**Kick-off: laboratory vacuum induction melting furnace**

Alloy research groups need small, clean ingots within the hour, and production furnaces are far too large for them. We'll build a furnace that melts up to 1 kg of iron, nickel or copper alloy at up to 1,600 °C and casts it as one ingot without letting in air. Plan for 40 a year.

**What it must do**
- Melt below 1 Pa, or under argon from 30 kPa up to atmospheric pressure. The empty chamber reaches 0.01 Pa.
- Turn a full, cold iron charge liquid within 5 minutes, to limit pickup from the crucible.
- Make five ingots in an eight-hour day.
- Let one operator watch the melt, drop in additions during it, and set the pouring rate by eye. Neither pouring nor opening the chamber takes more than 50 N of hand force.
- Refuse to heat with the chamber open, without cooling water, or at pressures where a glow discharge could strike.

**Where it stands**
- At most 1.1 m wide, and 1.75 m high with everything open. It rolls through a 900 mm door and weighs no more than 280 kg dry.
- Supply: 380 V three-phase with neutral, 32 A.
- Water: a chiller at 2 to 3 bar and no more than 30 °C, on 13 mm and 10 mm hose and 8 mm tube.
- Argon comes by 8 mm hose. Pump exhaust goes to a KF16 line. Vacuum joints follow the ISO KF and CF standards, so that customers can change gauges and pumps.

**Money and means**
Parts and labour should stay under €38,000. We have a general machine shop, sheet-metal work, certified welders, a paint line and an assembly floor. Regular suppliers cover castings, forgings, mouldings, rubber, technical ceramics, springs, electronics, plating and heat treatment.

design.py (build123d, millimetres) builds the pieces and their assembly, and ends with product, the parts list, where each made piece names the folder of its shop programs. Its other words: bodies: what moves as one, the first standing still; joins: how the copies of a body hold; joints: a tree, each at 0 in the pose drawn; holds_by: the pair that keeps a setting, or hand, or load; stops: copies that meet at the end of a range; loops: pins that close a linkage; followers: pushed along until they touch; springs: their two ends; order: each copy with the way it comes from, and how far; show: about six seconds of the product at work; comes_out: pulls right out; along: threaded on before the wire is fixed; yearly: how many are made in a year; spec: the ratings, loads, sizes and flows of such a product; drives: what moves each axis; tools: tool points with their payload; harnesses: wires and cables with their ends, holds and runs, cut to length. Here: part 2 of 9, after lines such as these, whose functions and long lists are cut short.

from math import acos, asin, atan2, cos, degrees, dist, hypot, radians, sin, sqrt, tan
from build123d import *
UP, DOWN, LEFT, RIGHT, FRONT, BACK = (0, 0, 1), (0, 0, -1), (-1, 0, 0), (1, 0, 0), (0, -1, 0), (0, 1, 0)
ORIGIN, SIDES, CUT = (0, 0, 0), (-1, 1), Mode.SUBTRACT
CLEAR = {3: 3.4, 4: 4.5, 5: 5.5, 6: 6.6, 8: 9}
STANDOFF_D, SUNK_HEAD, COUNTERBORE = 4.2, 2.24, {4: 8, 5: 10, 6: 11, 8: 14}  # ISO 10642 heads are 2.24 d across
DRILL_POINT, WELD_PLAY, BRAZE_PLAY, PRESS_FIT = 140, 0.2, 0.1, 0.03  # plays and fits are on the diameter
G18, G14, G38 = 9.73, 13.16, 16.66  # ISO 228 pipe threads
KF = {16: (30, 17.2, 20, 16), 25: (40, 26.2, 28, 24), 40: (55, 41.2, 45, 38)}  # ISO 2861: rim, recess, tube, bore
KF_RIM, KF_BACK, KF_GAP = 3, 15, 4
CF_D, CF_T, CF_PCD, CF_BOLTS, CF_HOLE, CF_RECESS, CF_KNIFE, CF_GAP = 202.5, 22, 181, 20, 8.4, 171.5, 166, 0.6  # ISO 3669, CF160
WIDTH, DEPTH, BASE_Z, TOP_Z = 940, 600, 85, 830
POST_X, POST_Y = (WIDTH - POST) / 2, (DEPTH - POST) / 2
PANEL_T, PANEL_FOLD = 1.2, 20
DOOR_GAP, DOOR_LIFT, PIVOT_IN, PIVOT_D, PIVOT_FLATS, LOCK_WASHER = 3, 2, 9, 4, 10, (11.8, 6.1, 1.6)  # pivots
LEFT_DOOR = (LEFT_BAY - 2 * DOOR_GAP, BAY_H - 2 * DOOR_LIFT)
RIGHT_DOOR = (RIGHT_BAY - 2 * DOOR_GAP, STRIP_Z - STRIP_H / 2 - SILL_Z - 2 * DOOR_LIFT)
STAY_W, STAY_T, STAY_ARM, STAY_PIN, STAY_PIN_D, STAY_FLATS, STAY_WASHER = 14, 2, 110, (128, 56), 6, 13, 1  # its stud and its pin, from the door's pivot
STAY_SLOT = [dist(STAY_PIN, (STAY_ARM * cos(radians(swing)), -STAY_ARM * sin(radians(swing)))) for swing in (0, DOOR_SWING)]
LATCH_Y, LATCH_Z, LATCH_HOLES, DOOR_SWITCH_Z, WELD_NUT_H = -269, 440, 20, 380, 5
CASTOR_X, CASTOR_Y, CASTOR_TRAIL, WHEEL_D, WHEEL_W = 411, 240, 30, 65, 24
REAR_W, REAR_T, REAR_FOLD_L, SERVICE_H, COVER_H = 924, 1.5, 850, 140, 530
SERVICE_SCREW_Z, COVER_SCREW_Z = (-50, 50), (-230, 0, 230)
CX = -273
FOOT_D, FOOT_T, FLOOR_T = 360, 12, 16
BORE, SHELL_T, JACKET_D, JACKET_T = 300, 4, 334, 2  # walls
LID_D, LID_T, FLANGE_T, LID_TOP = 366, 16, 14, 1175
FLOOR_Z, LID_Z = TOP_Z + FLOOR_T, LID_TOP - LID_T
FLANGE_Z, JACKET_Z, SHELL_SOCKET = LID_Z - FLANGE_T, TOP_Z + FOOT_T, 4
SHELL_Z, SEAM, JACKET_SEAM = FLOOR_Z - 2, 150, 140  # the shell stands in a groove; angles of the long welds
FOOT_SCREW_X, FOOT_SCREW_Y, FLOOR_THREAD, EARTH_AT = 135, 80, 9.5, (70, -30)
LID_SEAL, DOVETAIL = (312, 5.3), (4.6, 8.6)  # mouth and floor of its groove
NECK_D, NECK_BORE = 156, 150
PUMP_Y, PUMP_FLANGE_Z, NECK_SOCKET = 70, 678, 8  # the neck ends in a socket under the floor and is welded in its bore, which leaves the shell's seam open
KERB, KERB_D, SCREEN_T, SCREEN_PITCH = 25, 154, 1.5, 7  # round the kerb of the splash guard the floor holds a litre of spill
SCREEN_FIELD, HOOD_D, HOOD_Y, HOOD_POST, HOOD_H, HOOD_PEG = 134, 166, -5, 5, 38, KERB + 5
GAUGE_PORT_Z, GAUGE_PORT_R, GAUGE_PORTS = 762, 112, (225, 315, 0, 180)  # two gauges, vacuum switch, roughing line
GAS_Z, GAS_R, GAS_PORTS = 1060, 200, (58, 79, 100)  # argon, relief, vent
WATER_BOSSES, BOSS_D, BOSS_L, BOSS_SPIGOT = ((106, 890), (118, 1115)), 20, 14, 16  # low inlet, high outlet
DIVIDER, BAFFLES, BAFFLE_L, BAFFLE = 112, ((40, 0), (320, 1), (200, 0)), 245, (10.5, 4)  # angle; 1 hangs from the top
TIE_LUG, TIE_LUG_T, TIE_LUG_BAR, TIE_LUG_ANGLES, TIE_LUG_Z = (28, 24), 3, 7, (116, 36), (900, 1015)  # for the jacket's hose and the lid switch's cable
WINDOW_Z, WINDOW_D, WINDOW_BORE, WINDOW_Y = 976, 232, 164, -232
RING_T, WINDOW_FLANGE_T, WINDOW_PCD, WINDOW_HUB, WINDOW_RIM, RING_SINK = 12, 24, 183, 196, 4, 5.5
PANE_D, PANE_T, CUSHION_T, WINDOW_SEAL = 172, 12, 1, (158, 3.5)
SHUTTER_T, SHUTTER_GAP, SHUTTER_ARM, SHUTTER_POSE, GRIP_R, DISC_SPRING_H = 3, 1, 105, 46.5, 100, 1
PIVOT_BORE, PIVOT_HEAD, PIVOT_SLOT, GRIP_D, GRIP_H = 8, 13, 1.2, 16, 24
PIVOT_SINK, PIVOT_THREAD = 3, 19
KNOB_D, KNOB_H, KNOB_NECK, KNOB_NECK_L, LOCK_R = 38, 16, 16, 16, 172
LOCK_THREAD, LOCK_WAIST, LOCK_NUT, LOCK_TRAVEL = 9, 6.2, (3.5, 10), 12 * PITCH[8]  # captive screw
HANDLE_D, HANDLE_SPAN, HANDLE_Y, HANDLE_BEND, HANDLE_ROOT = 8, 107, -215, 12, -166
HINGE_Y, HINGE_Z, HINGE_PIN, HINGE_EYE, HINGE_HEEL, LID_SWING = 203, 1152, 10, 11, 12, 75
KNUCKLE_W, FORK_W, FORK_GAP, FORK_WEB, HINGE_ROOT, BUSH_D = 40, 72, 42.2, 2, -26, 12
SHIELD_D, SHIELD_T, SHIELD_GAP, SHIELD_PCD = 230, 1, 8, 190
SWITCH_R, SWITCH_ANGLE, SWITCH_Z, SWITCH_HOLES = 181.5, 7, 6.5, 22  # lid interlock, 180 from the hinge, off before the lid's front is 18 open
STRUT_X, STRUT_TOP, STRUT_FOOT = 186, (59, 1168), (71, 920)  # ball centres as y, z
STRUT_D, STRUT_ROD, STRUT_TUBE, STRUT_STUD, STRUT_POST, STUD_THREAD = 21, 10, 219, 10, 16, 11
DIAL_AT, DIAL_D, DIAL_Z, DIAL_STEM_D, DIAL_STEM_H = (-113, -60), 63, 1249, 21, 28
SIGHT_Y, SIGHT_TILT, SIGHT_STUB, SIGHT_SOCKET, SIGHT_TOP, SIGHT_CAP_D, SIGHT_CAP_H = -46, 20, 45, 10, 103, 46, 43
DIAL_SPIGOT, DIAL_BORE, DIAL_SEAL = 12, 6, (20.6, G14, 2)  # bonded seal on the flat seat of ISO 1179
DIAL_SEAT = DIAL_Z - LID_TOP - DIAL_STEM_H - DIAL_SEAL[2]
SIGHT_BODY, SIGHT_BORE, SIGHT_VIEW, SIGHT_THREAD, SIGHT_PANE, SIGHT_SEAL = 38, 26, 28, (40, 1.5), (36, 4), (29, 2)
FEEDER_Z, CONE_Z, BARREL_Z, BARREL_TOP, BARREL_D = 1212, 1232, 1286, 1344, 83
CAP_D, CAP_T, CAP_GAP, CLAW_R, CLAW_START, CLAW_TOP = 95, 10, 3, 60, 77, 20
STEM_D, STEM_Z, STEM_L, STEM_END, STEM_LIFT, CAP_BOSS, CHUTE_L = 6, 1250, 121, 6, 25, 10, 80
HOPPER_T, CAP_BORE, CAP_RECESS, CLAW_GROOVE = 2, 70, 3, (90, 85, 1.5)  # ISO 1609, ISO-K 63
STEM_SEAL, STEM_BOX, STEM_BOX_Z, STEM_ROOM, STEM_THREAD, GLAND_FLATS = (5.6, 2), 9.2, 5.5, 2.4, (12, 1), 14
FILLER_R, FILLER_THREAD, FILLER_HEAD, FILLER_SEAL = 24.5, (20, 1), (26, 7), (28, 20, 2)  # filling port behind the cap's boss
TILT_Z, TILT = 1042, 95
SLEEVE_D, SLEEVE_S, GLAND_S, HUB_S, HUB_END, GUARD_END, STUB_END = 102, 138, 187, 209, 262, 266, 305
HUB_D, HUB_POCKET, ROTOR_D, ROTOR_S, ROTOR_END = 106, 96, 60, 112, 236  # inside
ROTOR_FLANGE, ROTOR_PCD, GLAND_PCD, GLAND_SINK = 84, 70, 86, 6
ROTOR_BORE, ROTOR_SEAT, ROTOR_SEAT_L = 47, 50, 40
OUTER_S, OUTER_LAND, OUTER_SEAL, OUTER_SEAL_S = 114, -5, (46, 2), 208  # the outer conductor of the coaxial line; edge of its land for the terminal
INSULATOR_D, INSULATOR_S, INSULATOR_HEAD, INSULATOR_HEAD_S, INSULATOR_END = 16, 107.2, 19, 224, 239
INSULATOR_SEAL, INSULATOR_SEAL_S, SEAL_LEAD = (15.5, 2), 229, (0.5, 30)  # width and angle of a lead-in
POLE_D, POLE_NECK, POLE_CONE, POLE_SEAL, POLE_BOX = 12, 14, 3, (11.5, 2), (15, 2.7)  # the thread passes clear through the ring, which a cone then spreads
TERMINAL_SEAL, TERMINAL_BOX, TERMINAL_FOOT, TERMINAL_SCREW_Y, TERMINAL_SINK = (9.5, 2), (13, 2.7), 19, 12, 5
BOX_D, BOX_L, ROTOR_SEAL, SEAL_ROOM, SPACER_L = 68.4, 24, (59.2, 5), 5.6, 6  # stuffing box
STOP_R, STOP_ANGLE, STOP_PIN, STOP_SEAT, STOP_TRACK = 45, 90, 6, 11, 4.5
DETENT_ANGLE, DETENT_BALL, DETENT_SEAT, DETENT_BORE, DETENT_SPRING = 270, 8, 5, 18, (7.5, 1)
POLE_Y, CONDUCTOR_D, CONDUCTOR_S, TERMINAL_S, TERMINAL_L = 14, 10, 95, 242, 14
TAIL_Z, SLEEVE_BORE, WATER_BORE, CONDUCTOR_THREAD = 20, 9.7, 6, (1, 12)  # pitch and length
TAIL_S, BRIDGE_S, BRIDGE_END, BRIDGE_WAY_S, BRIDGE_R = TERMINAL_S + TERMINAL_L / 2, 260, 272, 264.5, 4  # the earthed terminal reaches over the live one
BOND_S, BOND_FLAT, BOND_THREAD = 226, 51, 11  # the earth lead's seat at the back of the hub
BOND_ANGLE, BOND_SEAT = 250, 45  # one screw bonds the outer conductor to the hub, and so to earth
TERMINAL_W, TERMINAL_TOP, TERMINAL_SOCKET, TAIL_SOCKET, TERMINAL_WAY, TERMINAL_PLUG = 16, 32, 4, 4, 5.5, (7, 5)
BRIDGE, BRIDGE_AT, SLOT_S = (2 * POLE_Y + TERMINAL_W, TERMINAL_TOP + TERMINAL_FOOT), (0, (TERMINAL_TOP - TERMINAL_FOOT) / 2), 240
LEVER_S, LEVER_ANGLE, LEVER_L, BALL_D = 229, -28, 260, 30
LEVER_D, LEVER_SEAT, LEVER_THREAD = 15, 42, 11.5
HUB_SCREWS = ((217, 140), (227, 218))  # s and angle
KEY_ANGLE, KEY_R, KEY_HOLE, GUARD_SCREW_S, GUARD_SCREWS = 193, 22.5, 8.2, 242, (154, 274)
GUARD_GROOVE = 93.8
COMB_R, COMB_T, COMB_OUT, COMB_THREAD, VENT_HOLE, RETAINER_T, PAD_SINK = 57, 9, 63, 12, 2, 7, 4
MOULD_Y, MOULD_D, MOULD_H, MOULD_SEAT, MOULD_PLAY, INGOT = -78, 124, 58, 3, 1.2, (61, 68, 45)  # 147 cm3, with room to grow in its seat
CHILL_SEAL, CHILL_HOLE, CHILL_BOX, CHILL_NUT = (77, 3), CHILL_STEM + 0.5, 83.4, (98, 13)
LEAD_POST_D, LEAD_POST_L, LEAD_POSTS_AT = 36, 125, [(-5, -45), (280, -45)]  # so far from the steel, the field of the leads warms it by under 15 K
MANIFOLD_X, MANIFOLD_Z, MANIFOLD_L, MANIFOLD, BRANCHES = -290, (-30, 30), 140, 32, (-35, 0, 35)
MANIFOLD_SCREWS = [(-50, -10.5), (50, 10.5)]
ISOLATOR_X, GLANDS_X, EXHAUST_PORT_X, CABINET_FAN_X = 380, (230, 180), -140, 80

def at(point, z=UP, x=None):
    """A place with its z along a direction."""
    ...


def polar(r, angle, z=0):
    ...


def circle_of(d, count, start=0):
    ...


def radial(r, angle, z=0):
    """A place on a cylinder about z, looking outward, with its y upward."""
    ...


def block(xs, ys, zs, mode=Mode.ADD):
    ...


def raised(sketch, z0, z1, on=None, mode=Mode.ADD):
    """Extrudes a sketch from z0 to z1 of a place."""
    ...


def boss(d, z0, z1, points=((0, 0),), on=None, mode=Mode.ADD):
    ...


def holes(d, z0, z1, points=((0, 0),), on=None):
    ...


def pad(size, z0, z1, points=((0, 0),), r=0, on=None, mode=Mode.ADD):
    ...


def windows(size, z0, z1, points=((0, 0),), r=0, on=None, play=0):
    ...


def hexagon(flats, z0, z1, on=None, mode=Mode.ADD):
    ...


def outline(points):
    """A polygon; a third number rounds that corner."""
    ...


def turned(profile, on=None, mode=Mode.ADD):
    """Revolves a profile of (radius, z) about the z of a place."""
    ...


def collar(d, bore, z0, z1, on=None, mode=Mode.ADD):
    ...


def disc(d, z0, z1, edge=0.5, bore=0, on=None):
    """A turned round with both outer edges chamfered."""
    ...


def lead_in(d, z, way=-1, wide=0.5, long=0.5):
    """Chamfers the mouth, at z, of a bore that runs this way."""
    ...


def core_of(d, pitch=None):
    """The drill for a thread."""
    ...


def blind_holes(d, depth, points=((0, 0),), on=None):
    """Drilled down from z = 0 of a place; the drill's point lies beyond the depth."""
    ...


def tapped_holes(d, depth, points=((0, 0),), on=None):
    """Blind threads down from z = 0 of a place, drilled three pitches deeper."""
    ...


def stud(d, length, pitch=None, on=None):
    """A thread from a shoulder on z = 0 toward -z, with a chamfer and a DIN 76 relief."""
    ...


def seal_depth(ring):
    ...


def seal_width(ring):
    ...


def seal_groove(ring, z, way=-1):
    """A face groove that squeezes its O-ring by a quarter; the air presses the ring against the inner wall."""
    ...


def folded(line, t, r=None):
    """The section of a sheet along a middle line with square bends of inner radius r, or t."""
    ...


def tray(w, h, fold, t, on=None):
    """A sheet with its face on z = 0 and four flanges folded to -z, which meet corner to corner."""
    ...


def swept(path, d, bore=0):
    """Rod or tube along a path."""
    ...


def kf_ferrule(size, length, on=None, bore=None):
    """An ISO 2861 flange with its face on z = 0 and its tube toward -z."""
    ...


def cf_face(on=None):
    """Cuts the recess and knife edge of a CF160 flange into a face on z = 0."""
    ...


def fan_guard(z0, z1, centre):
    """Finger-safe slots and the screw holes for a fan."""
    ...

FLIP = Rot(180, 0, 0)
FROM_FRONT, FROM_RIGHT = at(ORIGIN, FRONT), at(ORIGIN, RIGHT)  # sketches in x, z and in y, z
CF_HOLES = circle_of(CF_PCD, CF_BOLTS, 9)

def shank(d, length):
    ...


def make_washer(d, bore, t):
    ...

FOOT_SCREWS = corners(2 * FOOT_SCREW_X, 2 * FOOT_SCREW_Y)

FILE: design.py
def door(size, hinge_side):
    tray(*size, PANEL_FOLD, PANEL_T)
    holes(8, -size[1], size[1], [(hinge_side * (size[0] / 2 - PIVOT_IN), -PIVOT_IN)], FROM_FRONT)
    holes(5, 0, size[1], [(hinge_side * (size[0] / 2 - PIVOT_IN - STAY_ARM), -PIVOT_IN)], FROM_FRONT)


def make_left_door():
    with BuildPart() as p:
        door(LEFT_DOOR, -1)
    return p.part


def make_right_door():
    with BuildPart() as p:
        door(RIGHT_DOOR, 1)
    return p.part


def make_door_pivot():
    """M6 screw with a plain nose, which turns in the frame."""
    with BuildPart() as p:
        hexagon(PIVOT_FLATS, 0, 4)
        stud(6, 9)
        turned(shank(PIVOT_D, 16) + [(PIVOT_D / 2, -8), (0, -8)])
    return p.part


def make_stay_pin():
    """Its collar is drawn down onto the floor pan, and takes the bending."""
    with BuildPart() as p:
        hexagon(STAY_FLATS, 0, 2)
        disc(STAY_PIN_D, 0, 8)
        stud(6, 11)
    return p.part


def make_door_stay():
    """Turns on a stud in the door; the end of its slot stops the door short of the post."""
    play = 0.4
    with BuildPart() as p:
        with BuildSketch():
            SlotCenterPoint((STAY_SLOT[1] / 2, 0), (0, 0), STAY_W)
            SlotCenterPoint((sum(STAY_SLOT) / 2 - 2, 0), (STAY_SLOT[1] - play / 2, 0), STAY_PIN_D + play, mode=CUT)
        extrude(amount=STAY_T)
        holes(5.2, 0, STAY_T)
    return p.part


def make_door_plunger():
    """A latch or switch, screwed to the upright on z = 0; its plunger reaches the door toward -y."""
    with BuildPart() as p:
        block((-16, 16), (-8, 30), (0, 3))
        block((-5.5, 5.5), (-8, 30), (3, 18))
        boss(9, 8, LATCH_Y + DEPTH / 2 - PANEL_T, [(0, 12)], FROM_FRONT)
        holes(CLEAR[4], 0, 3, [(k * LATCH_HOLES / 2, 0) for k in SIDES])
    return p.part


def rear_panel(high, *edges):
    """Its ends lie on the rear posts; between them its lower (-1) and upper (1) edge are folded in, for stiffness."""
    half, middle = (high - REAR_T) / 2, REAR_T / 2
    low, top = ([(k * half, PANEL_FOLD), (k * half, middle)] if k in edges else [(k * high / 2, middle)] for k in SIDES)
    raised(folded(low + top[::-1], REAR_T), -REAR_FOLD_L / 2, REAR_FOLD_L / 2, FROM_RIGHT)
    pad((REAR_W, high - 3 * REAR_T * len(edges)), 0, REAR_T, [(0, -1.5 * REAR_T * sum(edges))], r=3)


def make_rear_cover():
    with BuildPart() as p:
        rear_panel(COVER_H, 1)
        holes(CLEAR[4], 0, REAR_T, [(k * POST_X, z) for k in SIDES for z in COVER_SCREW_Z])
        windows((80, 5), 0, REAR_T, [(CX + 100 * i, 14 * k - 190) for i in (-1, 0, 1) for k in range(10)], r=2)
    return p.part


def make_service_panel():
    with BuildPart() as p:
        rear_panel(SERVICE_H, *SIDES)
        holes(CLEAR[4], 0, REAR_T, [(k * POST_X, z) for k in SIDES for z in SERVICE_SCREW_Z])
        holes(CLEAR[4], 0, REAR_T, [(MANIFOLD_X + x, z + y) for x, y in MANIFOLD_SCREWS for z in MANIFOLD_Z])
        holes(27, 0, REAR_T, [(MANIFOLD_X, z) for z in MANIFOLD_Z])
        holes(25.5, 0, REAR_T, [(x, 0) for x in GLANDS_X])
        holes(22.5, 0, REAR_T, [(ISOLATOR_X, 0)])
        holes(20.5, 0, REAR_T, [(EXHAUST_PORT_X, 0)])
        holes(CLEAR[8], 0, REAR_T, LEAD_POSTS_AT)
        fan_guard(0, REAR_T, (CABINET_FAN_X, 0))
    return p.part


def make_castor_stem():
    with BuildPart() as p:
        disc(12, -1, 18, 1)
        disc(50, -5, 0, 1.5)
        boss(14, -9.2, -5)
        boss(24, -12, -9.2)
    return p.part


def make_castor_fork():
    """Pressed fork with its axle and brake pedal; the wheel trails toward +x."""
    axle, half = WHEEL_D / 2 - BASE_Z, WHEEL_W / 2 + 4
    with BuildPart() as p:
        boss(56, -64, -5.1)
        block((0, CASTOR_TRAIL + 14), (-half, half), (-64, -5.1))
        holes(51, -64, -9.1)
        block((0, 60), (2.5 - half, half - 2.5), (-64, -9.1), CUT)
        side = [(-29, -5), (-29, -12), (-8, -30), (CASTOR_TRAIL - 3, axle - 10, 6), (CASTOR_TRAIL + 10, axle - 7, 6), (CASTOR_TRAIL + 10, -17), (CASTOR_TRAIL + 14, -15), (CASTOR_TRAIL + 14, -5)]
        raised(outline(side), -30, 30, FROM_FRONT, Mode.INTERSECT)
        pedal = [(42, -8.5), (54, -13, 6), (70, -7.5, 14), (85, -17), (86, -14), (70, -4, 16), (54, -9.5, 4), (42, -5.5)]
        raised(outline(pedal), -11, 11, FROM_FRONT)
        boss(8, -half, half, [(CASTOR_TRAIL, axle)], FROM_FRONT)
        holes(14.2, -10, -5)
    return p.part


def make_castor_wheel():
    r, w = WHEEL_D / 2, WHEEL_W / 2
    with BuildPart() as p:
        turned([(4.05, -w - 1.3), (9, -w - 1.3), (9, -w), (r, -w, 6), (r, w, 6), (9, w), (9, w + 1.3), (4.05, w + 1.3)])
    return p.part


# ---- Chamber
SHELL_PORTS = [(NECK_D, 270, WINDOW_Z), (SLEEVE_D, 0, TILT_Z), *[(KF[16][2], angle, GAS_Z) for angle in GAS_PORTS]]  # tube, angle, height
JACKET_PORTS = SHELL_PORTS + [(BOSS_SPIGOT, angle, z) for angle, z in WATER_BOSSES]


def wall_ports(ports, z0):
    """The bores through a wall that begins at the height z0."""
    for d, angle, z in ports:
        holes(d + WELD_PLAY, 100, JACKET_D, on=radial(0, angle, z - z0))


def make_chamber_floor():
    """A spigot locates the jacket, a groove the shell."""
    spigot = (JACKET_D - WELD_PLAY) / 2 - JACKET_T
    with BuildPart() as p:
        turned([(0, 0), (FOOT_D / 2, 0), (FOOT_D / 2, FOOT_T - 1), (FOOT_D / 2 - 1, FOOT_T), (spigot, FOOT_T), (spigot, FLOOR_T - 1), (spigot - 1, FLOOR_T), (0, FLOOR_T)])
        collar(BORE + 2 * SHELL_T + WELD_PLAY, BORE - WELD_PLAY, SHELL_Z - TOP_Z, FLOOR_T, mode=CUT)
        holes(NECK_BORE, 0, FLOOR_T, [(0, PUMP_Y)])
        holes(NECK_D + WELD_PLAY, 0, NECK_SOCKET, [(0, PUMP_Y)])
        holes(CHILL_HOLE, 0, FLOOR_T, [(0, MOULD_Y)])
        holes(CHILL_BOX, FLOOR_T - seal_depth(CHILL_SEAL), FLOOR_T, [(0, MOULD_Y)])
        tapped_holes(6, FLOOR_THREAD, FOOT_SCREWS, FLIP)
        tapped_holes(5, FLOOR_THREAD, on=Pos(*EARTH_AT) * FLIP)
    return p.part


def make_shell():
    with BuildPart() as p:
        collar(BORE + 2 * SHELL_T, BORE, 0, FLANGE_Z + SHELL_SOCKET - SHELL_Z)
        wall_ports(SHELL_PORTS, SHELL_Z)
    return p.part


def make_jacket():
    with BuildPart() as p:
        collar(JACKET_D, JACKET_D - 2 * JACKET_T, 0, FLANGE_Z - JACKET_Z)
        wall_ports(JACKET_PORTS, JACKET_Z)
    return p.part


def make_baffle(length=BAFFLE_L):
    with BuildPart() as p:
        pad(BAFFLE, 0, length, [(BAFFLE[0] / 2, 0)])
    return p.part


def make_divider():
    return make_baffle(FLANGE_Z - FLOOR_Z)


def interlock_seat(z):
    """A flat on the rim with two tapped holes."""
    seat = radial(SWITCH_R, SWITCH_ANGLE, z)
    windows((60, 2 * FLANGE_T), 0, 5, on=seat)
    tapped_holes(3, 7.5, [(k * SWITCH_HOLES / 2, 0) for k in SIDES], seat)


def make_interlock_half():
    screws = [(k * SWITCH_HOLES / 2, 0) for k in SIDES]
    with BuildPart() as p:
        pad((36, 11), 0, 13, r=1.5)
        holes(CLEAR[3], 0, 13, screws)
        holes(6, 6, 13, screws)
    return p.part


def make_top_flange():
    with BuildPart() as p:
        disc(LID_D, 0, FLANGE_T, bore=BORE)
        holes(BORE + 2 * SHELL_T + WELD_PLAY, 0, SHELL_SOCKET)
        lead_in(BORE, FLANGE_T)
        mean, floor = (sum(LID_SEAL) + 0.9) / 2, FLANGE_T - seal_depth(LID_SEAL)
        turned([(mean - DOVETAIL[1] / 2, floor, 0.4), (mean + DOVETAIL[1] / 2, floor, 0.4), (mean + DOVETAIL[0] / 2, FLANGE_T), (mean - DOVETAIL[0] / 2, FLANGE_T)], mode=CUT)
        holes(8, 0, FLANGE_T, [(0, -LOCK_R), *circle_of(2 * LOCK_R, 2)])  # for the lid's knob, and for two eye bolts that lift the chamber
        holes(CLEAR[8], LOCK_THREAD, FLANGE_T, [(0, -LOCK_R)])
        interlock_seat(FLANGE_T - SWITCH_Z)
    return p.part


def make_water_boss():
    with BuildPart() as p:
        disc(BOSS_D, JACKET_T + 1 - BOSS_L, 0)
        disc(BOSS_SPIGOT, -BOSS_L, -1)
        holes(G18, -BOSS_L, 0)  # G1/8 port
    return p.part


def make_pump_neck():
    with BuildPart() as p:
        collar(NECK_D, NECK_BORE, 0, TOP_Z + NECK_SOCKET - PUMP_FLANGE_Z - CF_T / 2)
        for angle in GAUGE_PORTS:
            holes(KF[25][2] + WELD_PLAY, 0, NECK_D, on=radial(0, angle, GAUGE_PORT_Z - PUMP_FLANGE_Z - CF_T / 2))
    return p.part


def make_pump_flange():
    """CF160, its face on z = 0."""
    with BuildPart() as p:
        disc(CF_D, -CF_T, 0, bore=NECK_BORE)
        holes(NECK_D + WELD_PLAY, -CF_T, -CF_T / 2)
        lead_in(NECK_D + WELD_PLAY, -CF_T, 1)
        cf_face()
        holes(CF_HOLE, -CF_T, 0, CF_HOLES)
    return p.part


HOOD_POSTS = circle_of(NECK_BORE - HOOD_POST - 0.5, 3, 30)


def make_splash_kerb():
    """Stands on the floor round the pump port, clear of the shell's fillet of 3."""
    return make_washer(KERB_D, NECK_BORE, KERB)


def make_splash_screen():
    """Tops the kerb; the hood's posts pass through both, and centre them in the floor's port."""
    with BuildPart() as p:
        with BuildSketch():
            Circle(KERB_D / 2)
            for row in range(-9, 10):
                with Locations((0, SCREEN_PITCH * row)):
                    SlotOverall(2 * round(sqrt((SCREEN_FIELD / 2) ** 2 - (SCREEN_PITCH * row) ** 2)), 5, mode=CUT)
        extrude(amount=SCREEN_T)
        holes(HOOD_POST + WELD_PLAY, 0, SCREEN_T, HOOD_POSTS)
    return p.part


def make_splash_hood():
    """Roofs the pump port, so that neither spatter nor radiation reaches the gate's seal and the pump's blades."""
    with BuildPart() as p:
        boss(HOOD_D, 0, SCREEN_T, [(0, HOOD_Y)])
    return p.part


def make_hood_post():
    with BuildPart() as p:
        boss(HOOD_POST, -HOOD_PEG, HOOD_H)
    return p.part


def make_tie_lug():
    """Stands on the jacket with its edge at x = 0; hose and cable are tied to its outer bar."""
    middle = [(TIE_LUG[0] / 2, 0)]
    with BuildPart() as p:
        pad(TIE_LUG, 0, TIE_LUG_T, middle)
        fillet(p.edges().filter_by(Axis.Z).group_by(Axis.X)[-1], 4)
        windows(TIE_LUG, 0, TIE_LUG_T, middle, r=2, play=-2 * TIE_LUG_BAR)
    return p.part


WINDOW_FLANGE_Y = WINDOW_Y + RING_T
WINDOW_NECK_Y = WINDOW_FLANGE_Y + WINDOW_FLANGE_T - 4
WINDOW_SCREWS, GRIP_AT = circle_of(WINDOW_PCD, 6, 30), Pos(0, -SHUTTER_ARM - GRIP_R)


def make_window_neck():
    """Coped to the chamber's bore at -z."""
    with BuildPart() as p:
        collar(NECK_D, NECK_BORE, -80, 0)
        holes(BORE, -NECK_D, NECK_D, [(0, WINDOW_NECK_Y)], FROM_FRONT)
    return p.part


def make_window_flange():
    seat = -PANE_T - CUSHION_T
    with BuildPart() as p:
        disc(WINDOW_D, -WINDOW_RIM, 0, bore=NECK_BORE)
        disc(WINDOW_HUB, -WINDOW_FLANGE_T, -1, bore=NECK_BORE)
        holes(PANE_D + 1, seat, 0)
        holes(NECK_D + WELD_PLAY, -WINDOW_FLANGE_T, WINDOW_FLANGE_Y - WINDOW_NECK_Y)
        lead_in(PANE_D + 1, 0)
        seal_groove(WINDOW_SEAL, seat)
        tapped_holes(5, 12, WINDOW_SCREWS)
        holes(CLEAR[6], -WINDOW_RIM, 0, [(0, SHUTTER_ARM)])
    return p.part


def make_pane_cushion():
    return make_washer(PANE_D, WINDOW_BORE - 2, CUSHION_T)


def make_window_ring():
    with BuildPart() as p:
        disc(WINDOW_D, -RING_T, 0, bore=WINDOW_BORE)
        lead_in(WINDOW_BORE, 0)
        holes(CLEAR[5], -RING_T, 0, WINDOW_SCREWS)
        holes(COUNTERBORE[5], -RING_SINK, 0, WINDOW_SCREWS)
        holes(6, -RING_T, 0, [(0, SHUTTER_ARM)])
        holes(PIVOT_BORE + 0.1, -PIVOT_SINK, 0, [(0, SHUTTER_ARM)])
        holes(8, -RING_T, 0, [(SHUTTER_ARM, 0)])
    return p.part


def make_shutter():
    """The notch follows an arc and closes on the neck of the side knob."""
    reach = hypot(SHUTTER_ARM, SHUTTER_ARM)
    with BuildPart() as p:
        with BuildSketch():
            with Locations(Pos(0, -SHUTTER_ARM) * Rot(0, 0, 180)):
                Circle(WINDOW_D / 2)
            with BuildLine(mode=Mode.PRIVATE):
                track = CenterArc((0, 0), reach, -45, 20)
            SlotArc(track, KNOB_NECK + 0.2, mode=CUT)
        extrude(amount=SHUTTER_T)
        fillet(p.edges().filter_by(Axis.Z).sort_by(Axis.X)[-2:], 10)
        holes(PIVOT_BORE, 0, SHUTTER_T)
        with Locations(GRIP_AT * FLIP):
            CounterSinkHole(CLEAR[3] / 2, 1.5 * SUNK_HEAD, counter_sink_angle=90)
    return p.part


def make_shutter_pivot():
    """Screwed in until the shutter drags with 3.3 N m, three times the moment of its weight; a nut behind the flange locks it."""
    shoulder, r, head = SHUTTER_GAP + SHUTTER_T + DISC_SPRING_H, PIVOT_BORE / 2 - 0.04, PIVOT_HEAD / 2
    with BuildPart() as p:
        turned([(0, 1 - PIVOT_SINK), (r, 1 - PIVOT_SINK), (r, shoulder), (head, shoulder), (head, shoulder + 2), (head - 1.5, shoulder + 3.5), (0, shoulder + 3.5)])
        stud(6, PIVOT_THREAD, on=Pos(0, 0, 1 - PIVOT_SINK))
        windows((PIVOT_HEAD + 1, PIVOT_SLOT), shoulder + 2.2, shoulder + 4)
    return p.part


def make_disc_spring():
    """DIN 2093 A16, pressed from 1.25 to its fitted height."""
    with BuildPart() as p:
        turned([(8, 0), (8, 0.9), (4.1, DISC_SPRING_H), (4.1, DISC_SPRING_H - 0.9)])
    return p.part


def make_shutter_grip():
    with BuildPart() as p:
        turned([(0, 0), (5, 0), (5, 12), (GRIP_D / 2, 14), (GRIP_D / 2, GRIP_H, 4), (0, GRIP_H)])
        tapped_holes(3, 8.5, on=FLIP)
    return p.part


def knob_head(neck=KNOB_NECK_L):
    disc(KNOB_NECK, 0, neck + 1)
    disc(KNOB_D, neck, neck + KNOB_H, 1.5)  # knurled


def make_clamp_knob():
    """The shutter's stop: it is screwed down on its shoulder, with its tip clear of the flange, and the pivot's friction holds the shutter."""
    with BuildPart() as p:
        knob_head()
        stud(8, RING_T - 0.5)
    return p.part


def make_lid_knob():
    """Parked in a short thread of the lid. Screwed on through it, its waist runs free there, and it draws the lid down to the flange."""
    with BuildPart() as p:
        knob_head(LID_T + KNOB_NECK_L - LOCK_NUT[1] - LOCK_TRAVEL)
        boss(LOCK_WAIST, -LOCK_TRAVEL - 1, 0)
        stud(8, LOCK_THREAD + 2.5, on=Pos(0, 0, 2.5 - LOCK_TRAVEL))
    return p.part


# ---- Lid, hinge and gas springs
SIGHT_AXIS = Pos(0, SIGHT_Y, LID_T) * Rot(SIGHT_TILT, 0, 0)
STUD_SEATS = [at((k * (STRUT_X - STRUT_STUD - 4), STRUT_TOP[0], STRUT_TOP[1] - LID_Z), (k, 0, 0)) for k in SIDES]
SHIELD_SCREWS = circle_of(SHIELD_PCD, 3, 90)
STRUT_POST_MITRE = degrees(asin(2 * STRUT_FOOT[0] / JACKET_D))
STRUT_POST_L = STRUT_X - STRUT_STUD - polar(JACKET_D / 2, STRUT_POST_MITRE)[0]


def make_lid():
    with BuildPart() as p:
        disc(LID_D, 0, LID_T, bore=KF[25][2] + WELD_PLAY)
        holes(KF[40][2] + WELD_PLAY, -SIGHT_SOCKET, 20, on=SIGHT_AXIS)
        holes(KF[40][3], -40, 0, on=SIGHT_AXIS)
        holes(DIAL_SPIGOT + WELD_PLAY, 0, LID_T, [DIAL_AT])
        holes(8, 0, LID_T, [(0, -LOCK_R)])
        holes(CLEAR[8], 0, LOCK_NUT[0], [(0, -LOCK_R)])
        holes(KNOB_NECK + 0.5, LOCK_NUT[1], LID_T, [(0, -LOCK_R)])
        interlock_seat(SWITCH_Z)
        holes(HANDLE_D + WELD_PLAY, -HANDLE_ROOT, LID_D, [(k * HANDLE_SPAN / 2, LID_T / 2) for k in SIDES], FROM_FRONT)
        for seat in STUD_SEATS:
            windows((18, 2 * LID_T), 0, 20, on=seat)
            tapped_holes(8, STUD_THREAD, on=seat)
        for xy in SHIELD_SCREWS:
            tapped_holes(4, 8.5, on=Pos(*xy) * FLIP)
    return p.part


def make_lid_shield():
    """Keeps the melt's radiation off the lid, which has no water; chute and line of sight pass through it."""
    sight = SIGHT_Y + (LID_T + SHIELD_GAP) * tan(radians(SIGHT_TILT))
    with BuildPart() as p:
        boss(SHIELD_D, 0, SHIELD_T)
        with BuildSketch():
            with Locations((0, sight / 2)):
                SlotCenterToCenter(-sight, KF[25][2] + 4, rotation=90)
        extrude(amount=SHIELD_T, mode=CUT)
        holes(CLEAR[5], 0, SHIELD_T, SHIELD_SCREWS)  # wide, so that the hot sheet can grow
    return p.part


def make_shield_spacer():
    with BuildPart() as p:
        disc(10, 0, SHIELD_GAP, 0.3, CLEAR[4])
    return p.part


def make_lid_handle():
    leg, half = HANDLE_ROOT - HANDLE_Y, HANDLE_SPAN / 2
    with BuildPart() as p:
        with BuildLine(mode=Mode.PRIVATE) as bow:
            FilletPolyline((-half, leg), (-half, 0), (half, 0), (half, leg), radius=HANDLE_BEND)
        swept(bow.wire(), HANDLE_D)
    return p.part


def make_hinge_fork():
    """About the hinge's axis; a rebate locates it on the rim and the underside of the flange."""
    gap = (-FORK_GAP / 2, FORK_GAP / 2)
    with BuildPart() as p:
        raised(outline([(HINGE_ROOT, -22), (-HINGE_HEEL, -22), (HINGE_EYE, -8, 8), (HINGE_EYE, HINGE_EYE, 9), (-4, HINGE_EYE, 9), (HINGE_ROOT, FORK_WEB)]), -FORK_W / 2, FORK_W / 2, FROM_RIGHT)
        block(gap, (-HINGE_HEEL, 20), (-30, 30), CUT)
        block(gap, (-30, 0), (FORK_WEB, 30), CUT)
        holes(LID_D, FLANGE_Z - HINGE_Z, 30, [(0, -HINGE_Y)])
        holes(HINGE_PIN, -FORK_W, FORK_W, on=FROM_RIGHT)
    return p.part


def make_hinge_knuckle():
    """Its heel meets the back of the fork when the lid is open."""
    low, high = LID_Z - HINGE_Z + 1, LID_TOP - HINGE_Z - 3
    heel = [tuple(Vector(y, z).rotate(Axis.Z, LID_SWING))[:2] for y, z in ((-10, 4), (-HINGE_HEEL, -6), (-HINGE_HEEL, -20), (-2, -20))]
    with BuildPart() as p:
        raised(outline([(HINGE_ROOT, low), (-11, low, 6.5), (-9, -3), *heel, (2, 14), (-12, high), (HINGE_ROOT, high)]), -KNUCKLE_W / 2, KNUCKLE_W / 2, FROM_RIGHT)
        holes(LID_D, -30, 30, [(0, -HINGE_Y)])
        holes(BUSH_D, -FORK_W, FORK_W, on=FROM_RIGHT)
    return p.part


def make_hinge_bush():
    with BuildPart() as p:
        disc(BUSH_D + PRESS_FIT, -11, 0.8, bore=HINGE_PIN)
        collar(18, HINGE_PIN, 0, 1)
    return p.part


def make_hinge_pin():
    with BuildPart() as p:
        disc(HINGE_PIN - 0.04, -FORK_W / 2 - 4, FORK_W / 2 + 4)
        for k in SIDES:
            collar(12, 8, k * FORK_W / 2, k * (FORK_W / 2 + 1.05), mode=CUT)  # DIN 6799 groove
    return p.part


def make_strut_post():
    """Its face is on z = 0; its root is mitred to lie on the jacket."""
    with BuildPart() as p:
        disc(STRUT_POST, -2 * STRUT_POST_L, 0)
        split(bisect_by=Plane(Pos(0, 0, -STRUT_POST_L) * Rot(0, STRUT_POST_MITRE, 0)))
        tapped_holes(8, STUD_THREAD)
    return p.part


def make_ball_stud(reach):
    """DIN 71803 ball 10 at the origin, M8 toward -z."""
    with BuildPart() as p:
        Sphere(5)
        boss(6, -8, -3)
        hexagon(11, -reach, -8)
        boss(8, -reach - 8, -reach)
    return p.part


STRUT_L = dist(STRUT_TOP, STRUT_FOOT)
STRUT_OPEN = Vector(HINGE_Y, HINGE_Z) + Vector(STRUT_TOP[0] - HINGE_Y, STRUT_TOP[1] - HINGE_Z).rotate(Axis.Z, -LID_SWING)
STRUT_STROKE = (STRUT_OPEN - Vector(*STRUT_FOOT)).length - STRUT_L


def ball_socket():
    """Hollows the end of a gas spring for a ball that enters from -x."""
    Sphere(5.05, mode=CUT)
    holes(10.1, 0, 12, on=at(ORIGIN, LEFT))


def make_strut_socket():
    with BuildPart() as p:
        Sphere(7.8)
        boss(9, 4, 13)
        ball_socket()
    return p.part


def make_strut_tube():
    with BuildPart() as p:
        disc(STRUT_D, 13, STRUT_TUBE, 1.5)
        holes(STRUT_D - 3, 18, STRUT_TUBE - 15)
        holes(STRUT_ROD + 0.1, 18, STRUT_TUBE)
    return p.part


def make_strut_rod():
    piston = STRUT_TUBE - 15 - STRUT_STROKE - STRUT_L
    with BuildPart() as p:
        Sphere(7.8)
        boss(STRUT_ROD, piston, -4)
        boss(STRUT_D - 3.1, piston - 10, piston)
        ball_socket()
    return p.part


def make_dial_stem():
    with BuildPart() as p:
        disc(DIAL_STEM_D, 0, DIAL_STEM_H, 0.3)
        disc(DIAL_SPIGOT, -LID_T, 1)
        holes(DIAL_BORE, -LID_T, DIAL_STEM_H)
        tapped_holes(G14, 13.5, on=Pos(0, 0, DIAL_STEM_H))  # G1/4 port
    return p.part


def make_dial_case():
    """It faces +z; the socket points to -y."""
    seat = DIAL_SEAT
    with BuildPart() as p:
        turned([(0, -14), (DIAL_D / 2 - 1, -14, 3), (DIAL_D / 2 - 1, 7), (DIAL_D / 2 + 0.5, 7), (DIAL_D / 2 + 0.5, 16, 3), (25.5, 16), (25.5, 10), (0, 10)])
        turned([(0, 25), (6, 25), (6, seat), (0, seat)], at(ORIGIN, FRONT, UP))
        hexagon(19, seat - 9, seat, FROM_FRONT)
        boss(G14, seat, seat + 11, on=FROM_FRONT)
        holes(4, seat - 5, seat + 11, on=FROM_FRONT)
    return p.part


def make_dial_face():
    with BuildPart() as p:
        boss(51, 0, 1)
        for i in range(21):
            long = 3 if i % 2 else 6
            windows((long, 0.8), 0.7, 1, [(23 - long / 2, 0)], on=Rot(0, 0, 13.5 * i - 45))
    return p.part


def make_dial_hand():
    with BuildPart() as p:
        boss(4, 0, 1.6)
        raised(outline([(-1.3, -7), (1.3, -7), (0.4, 21), (-0.4, 21)]), 1, 1.6)
        boss(6, 1, 1.6, [(0, -8)])
    return p.part


def make_sight_body():
    """KF40 face on z = 0; M40 x 1.5 for the cap."""
    (d, pitch), neck = SIGHT_THREAD, 10
    with BuildPart() as p:
        kf_ferrule(40, neck, FLIP, bore=SIGHT_BORE)
        stud(d, SIGHT_BODY - neck, pitch, Pos(0, 0, neck) * FLIP)
        holes(SIGHT_BORE, 0, SIGHT_BODY)
        seal_groove(SIGHT_SEAL, SIGHT_BODY)
    return p.part

def make_sight_cap():
    (d, pitch), lip = SIGHT_THREAD, SIGHT_STUB + KF_GAP + SIGHT_BODY + SIGHT_PANE[1] + CUSHION_T - SIGHT_TOP
    with BuildPart() as p:
        disc(SIGHT_CAP_D, -SIGHT_CAP_H, 0, 1, bore=SIGHT_VIEW)
        holes(d, -SIGHT_CAP_H, lip - 3)
        holes(d + 0.5, lip - 3 - 2 * pitch, lip - 3)  # thread relief
        holes(SIGHT_PANE[0] + 0.5, lip - 3, lip)
        holes(39, lip + 2, 0)
    return p.part


def make_sight_cushion():
    return make_washer(SIGHT_PANE[0], SIGHT_VIEW, CUSHION_T)


# ---- Feeder
HOPPER_Z, CAP_Z = FEEDER_Z + KF_GAP, BARREL_TOP + CAP_GAP
CONE_SLOPE = (BARREL_D - KF[25][2]) / 2 / (BARREL_Z - CONE_Z)
FILLER_AT = polar(FILLER_R, CLAW_START)[:2]


def make_hopper_cone():
    """KF25 face on z = 0."""
    low, high, r = CONE_Z - HOPPER_Z, BARREL_Z - HOPPER_Z, KF[25][2] / 2
    with BuildPart() as p:
        kf_ferrule(25, low, FLIP)
        turned([(r - HOPPER_T, low), (r, low), (BARREL_D / 2, high), (BARREL_D / 2 - HOPPER_T, high)])
        fillet(p.edges().filter_by(GeomType.CIRCLE).sort_by_distance((r, 0, KF_RIM + 2))[0], 3)
    return p.part


def make_hopper_barrel():
    return make_washer(BARREL_D, BARREL_D - 2 * HOPPER_T, BARREL_TOP - CAP_T - BARREL_Z)


def make_hopper_rim():
    """An ISO-K 63 flange with a spigot for the barrel."""
    with BuildPart() as p:
        disc(CAP_D, 0, CAP_T, 1, CAP_BORE)
        disc(BARREL_D - 2 * HOPPER_T - WELD_PLAY, -3, 1, bore=CAP_BORE)
        collar(*CLAW_GROOVE[:2], 0, CLAW_GROOVE[2], mode=CUT)
    return p.part


def make_hopper_cap():
    """An ISO-K 63 blank with a stuffing box for the stem and a filling port; it comes off only for cleaning."""
    top = CAP_T + CAP_BOSS
    with BuildPart() as p:
        disc(CAP_D, 0, CAP_T, 1)
        collar(*CLAW_GROOVE[:2], CAP_T - CLAW_GROOVE[2], CAP_T, mode=CUT)
        disc(20, CAP_T - 1, top, 1)
        holes(CAP_BORE, 0, CAP_RECESS)
        holes(STEM_D + 0.1, 0, top)
        holes(STEM_BOX, STEM_BOX_Z, top)
        holes(core_of(*STEM_THREAD), top - 9.2, top)
        holes(STEM_THREAD[0], top - 7.6, top)
        holes(FILLER_THREAD[0], 0, CAP_T, [FILLER_AT])
    return p.part


def make_filler_screw():
    """Is taken out by hand to fill the hopper, while the stem keeps the throat shut."""
    d, pitch = FILLER_THREAD
    with BuildPart() as p:
        disc(FILLER_HEAD[0], 0, FILLER_HEAD[1])  # knurled
        stud(d, FILLER_SEAL[2] + CAP_T - CAP_RECESS, pitch)
    return p.part


def make_stem_gland():
    """Its nose shuts the room of the two rings."""
    (d, pitch), nose = STEM_THREAD, STEM_BOX_Z + 2 * STEM_ROOM - CAP_T - CAP_BOSS
    with BuildPart() as p:
        hexagon(GLAND_FLATS, 0, 3)
        stud(d, 6, pitch)
        boss(STEM_BOX - 0.2, nose, 0)
        holes(STEM_D + 0.1, nose, 3)
    return p.part


STEM_CLIP_Z = CAP_Z + CAP_RECESS - STEM_LIFT - 0.7


def make_feeder_stem():
    """Plug and knob screw against its shoulders, over which the rings slide on."""
    with BuildPart() as p:
        disc(STEM_D, 0, STEM_L, 0.4)
        for end in (Location(), Pos(0, 0, STEM_L) * FLIP):
            stud(4, STEM_END, on=end)
        collar(8, 5, STEM_CLIP_Z - STEM_Z, STEM_CLIP_Z - STEM_Z + 0.75, mode=CUT)  # DIN 6799 groove
    return p.part


def make_feeder_plug():
    """Seats in the cone, whose throat is at z = 0; the charge slides off its top. The core hole vents the thread, two fine ones the hopper."""
    throat, top = KF[25][3] / 2, STEM_Z - CONE_Z
    with BuildPart() as p:
        turned([(0, 1), (throat + CONE_SLOPE, 1), (throat + 6 * CONE_SLOPE, 6), (throat + 6 * CONE_SLOPE, 9), (4, top), (0, top)])
        holes(core_of(4), 0, top)
        holes(4, top - STEM_END - 1.5, top)
        holes(VENT_HOLE, 0, top, circle_of(14, 2))
    return p.part


def make_feeder_knob():
    with BuildPart() as p:
        turned([(0, 0), (5.5, 0), (5.5, 3), (9, 5), (9, 10), (5, 14), (0, 14)])
        tapped_holes(4, STEM_END + 1.5, on=FLIP)
    return p.part


CLAW_GRIP, CLAW_RIM = CAP_T + CAP_GAP / 2, CAP_D / 2 - CLAW_R


def claw_lip(side):
    block((CLAW_RIM - 4.5, CLAW_RIM - 2.7), (-4, 4), (side * CLAW_GRIP, side * (CLAW_GRIP - 1.3)))


def make_claw_bolt():
    """The lower claw about its bolt; the jaw points to -x, and z = 0 is the middle of the joint."""
    with BuildPart() as p:
        raised(outline([(CLAW_RIM - 4.5, -18), (-6, -23), (7, -23, 3), (8.5, -15), (CLAW_RIM, -15), (CLAW_RIM, -CLAW_GRIP), (CLAW_RIM - 4.5, -CLAW_GRIP)]), -10, 10, FROM_FRONT)
        claw_lip(-1)
        disc(8, -17, 34, 1)
    return p.part


def make_claw_sleeve():
    with BuildPart() as p:
        raised(outline([(CLAW_RIM + 0.5, -14.5), (8.5, -14.5), (11, 0), (11, CLAW_TOP, 2), (CLAW_RIM - 4.5, CLAW_TOP, 2), (CLAW_RIM - 4.5, CLAW_GRIP), (CLAW_RIM + 0.5, CLAW_GRIP)]), -10, 10, FROM_FRONT)
        claw_lip(1)
        holes(8.4, -15, CLAW_TOP)
    return p.part


# ---- Rotary feedthrough: round pieces lie along z, with x to the back of the machine and y upward
GLAND_SCREWS, ROTOR_SCREWS = circle_of(GLAND_PCD, 6), circle_of(ROTOR_PCD, 4, 45)
POLES, SEAL_PLATE_SCREWS, TERMINAL_SCREWS = [(k * POLE_Y, 0) for k in SIDES], [(1, k * 17) for k in SIDES], [(-POLE_Y, k * TERMINAL_SCREW_Y) for k in SIDES]  # earthed pole, live pole
GLAND_L, POLE_HOLE, POLE_BORE = HUB_S - 1 - GLAND_S, CONDUCTOR_D + BRAZE_PLAY, POLE_D + BRAZE_PLAY
STOP_PIN_AT, DETENT_AT = polar(STOP_R, STOP_ANGLE)[:2], polar(STOP_R, DETENT_ANGLE)[:2]
DETENT_S, DETENT_FLOOR = HUB_S - sqrt(DETENT_BALL ** 2 - DETENT_SEAT ** 2) / 2, GLAND_S + GLAND_L - DETENT_BORE
DETENT_L = round(DETENT_S - sqrt(DETENT_BALL ** 2 - (DETENT_SPRING[0] - 2 * DETENT_SPRING[1]) ** 2) / 2 - DETENT_FLOOR, 1)


def make_port_sleeve():
    length = GLAND_S - SLEEVE_S
    with BuildPart() as p:
        disc(SLEEVE_D, 0, length, bore=ROTOR_D)
        holes(BOX_D, length - BOX_L, length)
        lead_in(BOX_D, length, wide=0.8, long=2)
        lead_in(ROTOR_D, 0, 1, 1, 1)
        tapped_holes(5, 12, GLAND_SCREWS, Pos(0, 0, length))
    return p.part


def make_seal_spacer():
    """Its groove holds vacuum grease for both rings."""
    with BuildPart() as p:
        disc(BOX_D - 0.2, 0, SPACER_L, 0.3, bore=ROTOR_D + 0.3)
        holes(ROTOR_D + 3, SPACER_L / 4, 3 * SPACER_L / 4)
    return p.part


def make_gland():
    face = Pos(0, 0, GLAND_L)
    with BuildPart() as p:
        disc(HUB_D, 0, GLAND_L, bore=ROTOR_D)
        disc(BOX_D - 0.06, 2 * SEAL_ROOM + SPACER_L - BOX_L, 1, bore=ROTOR_D)
        lead_in(ROTOR_D, GLAND_L)
        holes(CLEAR[5], 0, GLAND_L, GLAND_SCREWS)
        holes(COUNTERBORE[5], -GLAND_SINK, 0, GLAND_SCREWS, face)
        holes(STOP_PIN - PRESS_FIT, -STOP_SEAT, 0, [STOP_PIN_AT], face)
        holes(STOP_PIN - 0.2, 0, GLAND_L, [STOP_PIN_AT])  # a drift drives the pin out
        holes(DETENT_BALL + 0.1, -DETENT_BORE, 0, [DETENT_AT], face)
    return p.part


def make_detent_ball():
    with BuildPart() as p:
        Sphere(DETENT_BALL / 2)
    return p.part


def make_detent_spring():
    """Presses the ball into the hub with 27 N, which holds the crucible upright."""
    return make_washer(DETENT_SPRING[0], DETENT_SPRING[0] - 2 * DETENT_SPRING[1], DETENT_L)


def make_thrust_washer():
    return make_washer(75, ROTOR_D + 0.3, 1)


def make_rotor():
    shoulder, length, r = SLEEVE_S - ROTOR_S - 0.2, ROTOR_END - ROTOR_S, ROTOR_D / 2 - 0.03
    seat = ROTOR_SEAT / 2
    with BuildPart() as p:
        disc(ROTOR_FLANGE, 0, shoulder)
        turned([(0, shoulder), (r, shoulder), (r, length - 3), (r - 1, length), (0, length)])
        holes(ROTOR_BORE, 0, length)
        turned([(0, length - ROTOR_SEAT_L), (seat, length - ROTOR_SEAT_L), (seat, length - 16), (seat + 1, length - 13), (seat + 1, length), (0, length)], mode=CUT)  # the ring passes clear of the key hole
        holes(5, 0, 12, ROTOR_SCREWS)
        holes(core_of(5), 0, shoulder, ROTOR_SCREWS)  # drilled through, to vent the threads
        holes(KEY_HOLE, 0, ROTOR_D, on=radial(0, KEY_ANGLE, LEVER_S - ROTOR_S))
        holes(CLEAR[6], 0, ROTOR_D, on=radial(0, BOND_ANGLE, LEVER_S - ROTOR_S))
    return p.part


def make_outer_conductor():
    """The earthed pole is brazed into it and cools it. The current comes back along the bore round the live pole, so no field reaches the rotor.

    The rotor's end is z = 0, and the air pushes the shoulder onto its step.
    """
    inner, land, ring, key = (s - ROTOR_END for s in (OUTER_S, TERMINAL_S, OUTER_SEAL_S, LEVER_S))
    groove, head, (wide, angle) = seal_width(OUTER_SEAL) / 2, INSULATOR_HEAD / 2, SEAL_LEAD
    with BuildPart() as p:
        disc(ROTOR_BORE - 0.2, inner, 0)
        disc(ROTOR_SEAT - 0.1, -ROTOR_SEAT_L, land)
        collar(ROTOR_D, ROTOR_SEAT - 2 * seal_depth(OUTER_SEAL), ring - groove, ring + groove, mode=CUT)
        block((OUTER_LAND, ROTOR_D), (-ROTOR_D, ROTOR_D), (0, land), CUT)
        holes(POLE_BORE, inner, land, POLES[:1])
        holes(INSULATOR_D, inner, 0, POLES[1:])
        holes(INSULATOR_HEAD, INSULATOR_HEAD_S - ROTOR_END, 0, POLES[1:])
        turned([(0, 0), (head + wide, 0), (head, -wide / tan(radians(angle))), (0, -1)], Pos(*POLES[1]), CUT)
        tapped_holes(4, 12, SEAL_PLATE_SCREWS)
        tapped_holes(5, 12, TERMINAL_SCREWS, Pos(0, 0, land))
        tapped_holes(6, 12, on=radial(ROTOR_SEAT / 2, BOND_ANGLE, key))
        holes(KEY_HOLE, KEY_R - 0.5, ROTOR_D, on=radial(0, KEY_ANGLE, key))
    return p.part


def make_insulator():
    """Sleeves the live pole in one piece from its union to the seal plate; the rotor's end is z = 0."""
    inner, shoulder, ring, end = (s - ROTOR_END for s in (INSULATOR_S, INSULATOR_HEAD_S, INSULATOR_SEAL_S, INSULATOR_END))
    groove = seal_width(INSULATOR_SEAL) / 2
    with BuildPart() as p:
        disc(INSULATOR_D - 0.1, inner, end, 0.3)
        disc(INSULATOR_HEAD - 0.1, shoulder, end, 0.3)
        collar(ROTOR_D, INSULATOR_HEAD - 2 * seal_depth(INSULATOR_SEAL), ring - groove, ring + groove, mode=CUT)
        holes(POLE_BORE, inner, end)
        holes(POLE_BOX[0], end - POLE_BOX[1], end)
    return p.part


def make_seal_plate():
    """Caps the insulator's head, and shuts the room of its inner ring."""
    t = TERMINAL_S - ROTOR_END
    with BuildPart() as p:
        boss(ROTOR_SEAT + 4, 0, t)
        block((-ROTOR_D, OUTER_LAND + 0.3), (-ROTOR_D, ROTOR_D), (0, t), CUT)
        holes(POLE_BORE, 0, t, POLES[1:])
        holes(INSULATOR_HEAD, 0, INSULATOR_END - ROTOR_END, POLES[1:])
        holes(CLEAR[4], 0, t, SEAL_PLATE_SCREWS)
    return p.part


def lead_slots(z0, z1):
    for k in SIDES:
        block((0, HUB_D), (k * TAIL_Z - 9, k * TAIL_Z + 9), (z0, z1), CUT)


def make_tilt_hub():
    length, lever, bond = HUB_END - HUB_S, radial(0, LEVER_ANGLE, LEVER_S - HUB_S), radial(0, BOND_ANGLE, LEVER_S - HUB_S)
    with BuildPart() as p:
        disc(HUB_D, 0, length, bore=ROTOR_D)
        lead_in(ROTOR_D, 0, 1)
        holes(HUB_POCKET, ROTOR_END + 2 - HUB_S, length)
        lead_in(HUB_POCKET, length)
        with BuildSketch():
            with BuildLine(mode=Mode.PRIVATE):
                track = CenterArc((0, 0), STOP_R, STOP_ANGLE - TILT + 0.15, TILT - 0.3)
            SlotArc(track, STOP_PIN + 0.3)  # the stop pin runs here
        extrude(amount=STOP_TRACK, mode=CUT)
        blind_holes(DETENT_SEAT, 2, on=Pos(*DETENT_AT) * FLIP)
        lead_slots(SLOT_S - HUB_S, length)
        block((BOND_FLAT, HUB_D), (-HUB_D, HUB_D), (0, length), CUT)  # bare seat of the earth lead
        tapped_holes(5, BOND_THREAD, on=radial(BOND_FLAT, 0, BOND_S - HUB_S))
        holes(8, 0, HUB_D, on=lever)
        holes(LEVER_D + 0.1, LEVER_SEAT, HUB_D, on=lever)
        holes(8, 0, HUB_D, on=radial(0, KEY_ANGLE, LEVER_S - HUB_S))
        holes(CLEAR[6], 0, HUB_D, on=bond)
        holes(COUNTERBORE[6], BOND_SEAT, HUB_D, on=bond)  # bare
        for s, angle in HUB_SCREWS:
            holes(6, 0, HUB_D, on=radial(0, angle, s - HUB_S))
        for angle in GUARD_SCREWS:
            holes(4, 0, HUB_D, on=radial(0, angle, GUARD_SCREW_S - HUB_S))
    return p.part


def make_terminal_guard():
    """An insulating cup that lines the hub and closes its end; two set screws stand in its groove."""
    skirt, groove = ROTOR_END + 2.2 - HUB_END, GUARD_SCREW_S - HUB_END
    with BuildPart() as p:
        turned([(0, 0), (44, 0), (44, skirt), (HUB_POCKET / 2 - 0.1, skirt), (HUB_POCKET / 2 - 0.1, 0), (HUB_D / 2, 0), (HUB_D / 2, GUARD_END - HUB_END, 3), (0, GUARD_END - HUB_END)])
        collar(HUB_D, GUARD_GROOVE, groove - 2.1, groove + 2.1, mode=CUT)
        lead_slots(skirt, 0)
        windows(BRIDGE, 0, 10, [BRIDGE_AT], BRIDGE_R, play=1)
    return p.part


def make_tilt_lever():
    """Its plain shank stands in the hub's socket and takes the bending; M8 at both ends."""
    length = LEVER_L - BALL_D / 2 + 2 - LEVER_SEAT
    with BuildPart() as p:
        disc(LEVER_D, 0, length)
        for end in (Location(), Pos(0, 0, length) * FLIP):
            stud(8, LEVER_THREAD, on=end)
    return p.part


def make_ball_knob():
    with BuildPart() as p:
        Sphere(BALL_D / 2)
        holes(BALL_D, -BALL_D, 2 - BALL_D / 2)
        holes(8, -BALL_D, 3)
    return p.part


def make_conductor():
    """M10 x 1 for the union at one end, a spigot for the terminal at the other; the live pole draws out through the insulator when its seal is changed."""
    bore, neck, land, shoulder = WATER_BORE / 2, CONDUCTOR_D / 2, POLE_D / 2, TERMINAL_S - CONDUCTOR_S
    end, (wide, angle) = shoulder + TERMINAL_SOCKET, SEAL_LEAD
    with BuildPart() as p:
        turned([(bore, 0), (neck - 0.5, 0), (neck, 0.5), (neck, POLE_NECK), (land, POLE_NECK + POLE_CONE), (land, shoulder), (neck, shoulder),
                (neck, end - wide / tan(radians(angle))), (neck - wide, end), (bore, end)])
    return p.part


def tail_socket(face):
    blind_holes(WATER_BORE, (TERMINAL_W + WATER_BORE) / 2, on=face)
    holes(POLE_HOLE, -TAIL_SOCKET, 0, on=face)


def plugged_way(face, depth):
    blind_holes(TERMINAL_WAY, depth, on=face)
    holes(TERMINAL_PLUG[0] + BRAZE_PLAY, -TERMINAL_PLUG[1], 0, on=face)


LIVE_PLUG = at((0, TERMINAL_TOP, 0), BACK)
BRIDGE_PLUGS = [at((POLE_Y, TERMINAL_TOP, BRIDGE_WAY_S - TERMINAL_S), BACK), Pos(POLE_Y, TAIL_Z, BRIDGE_END - TERMINAL_S)]
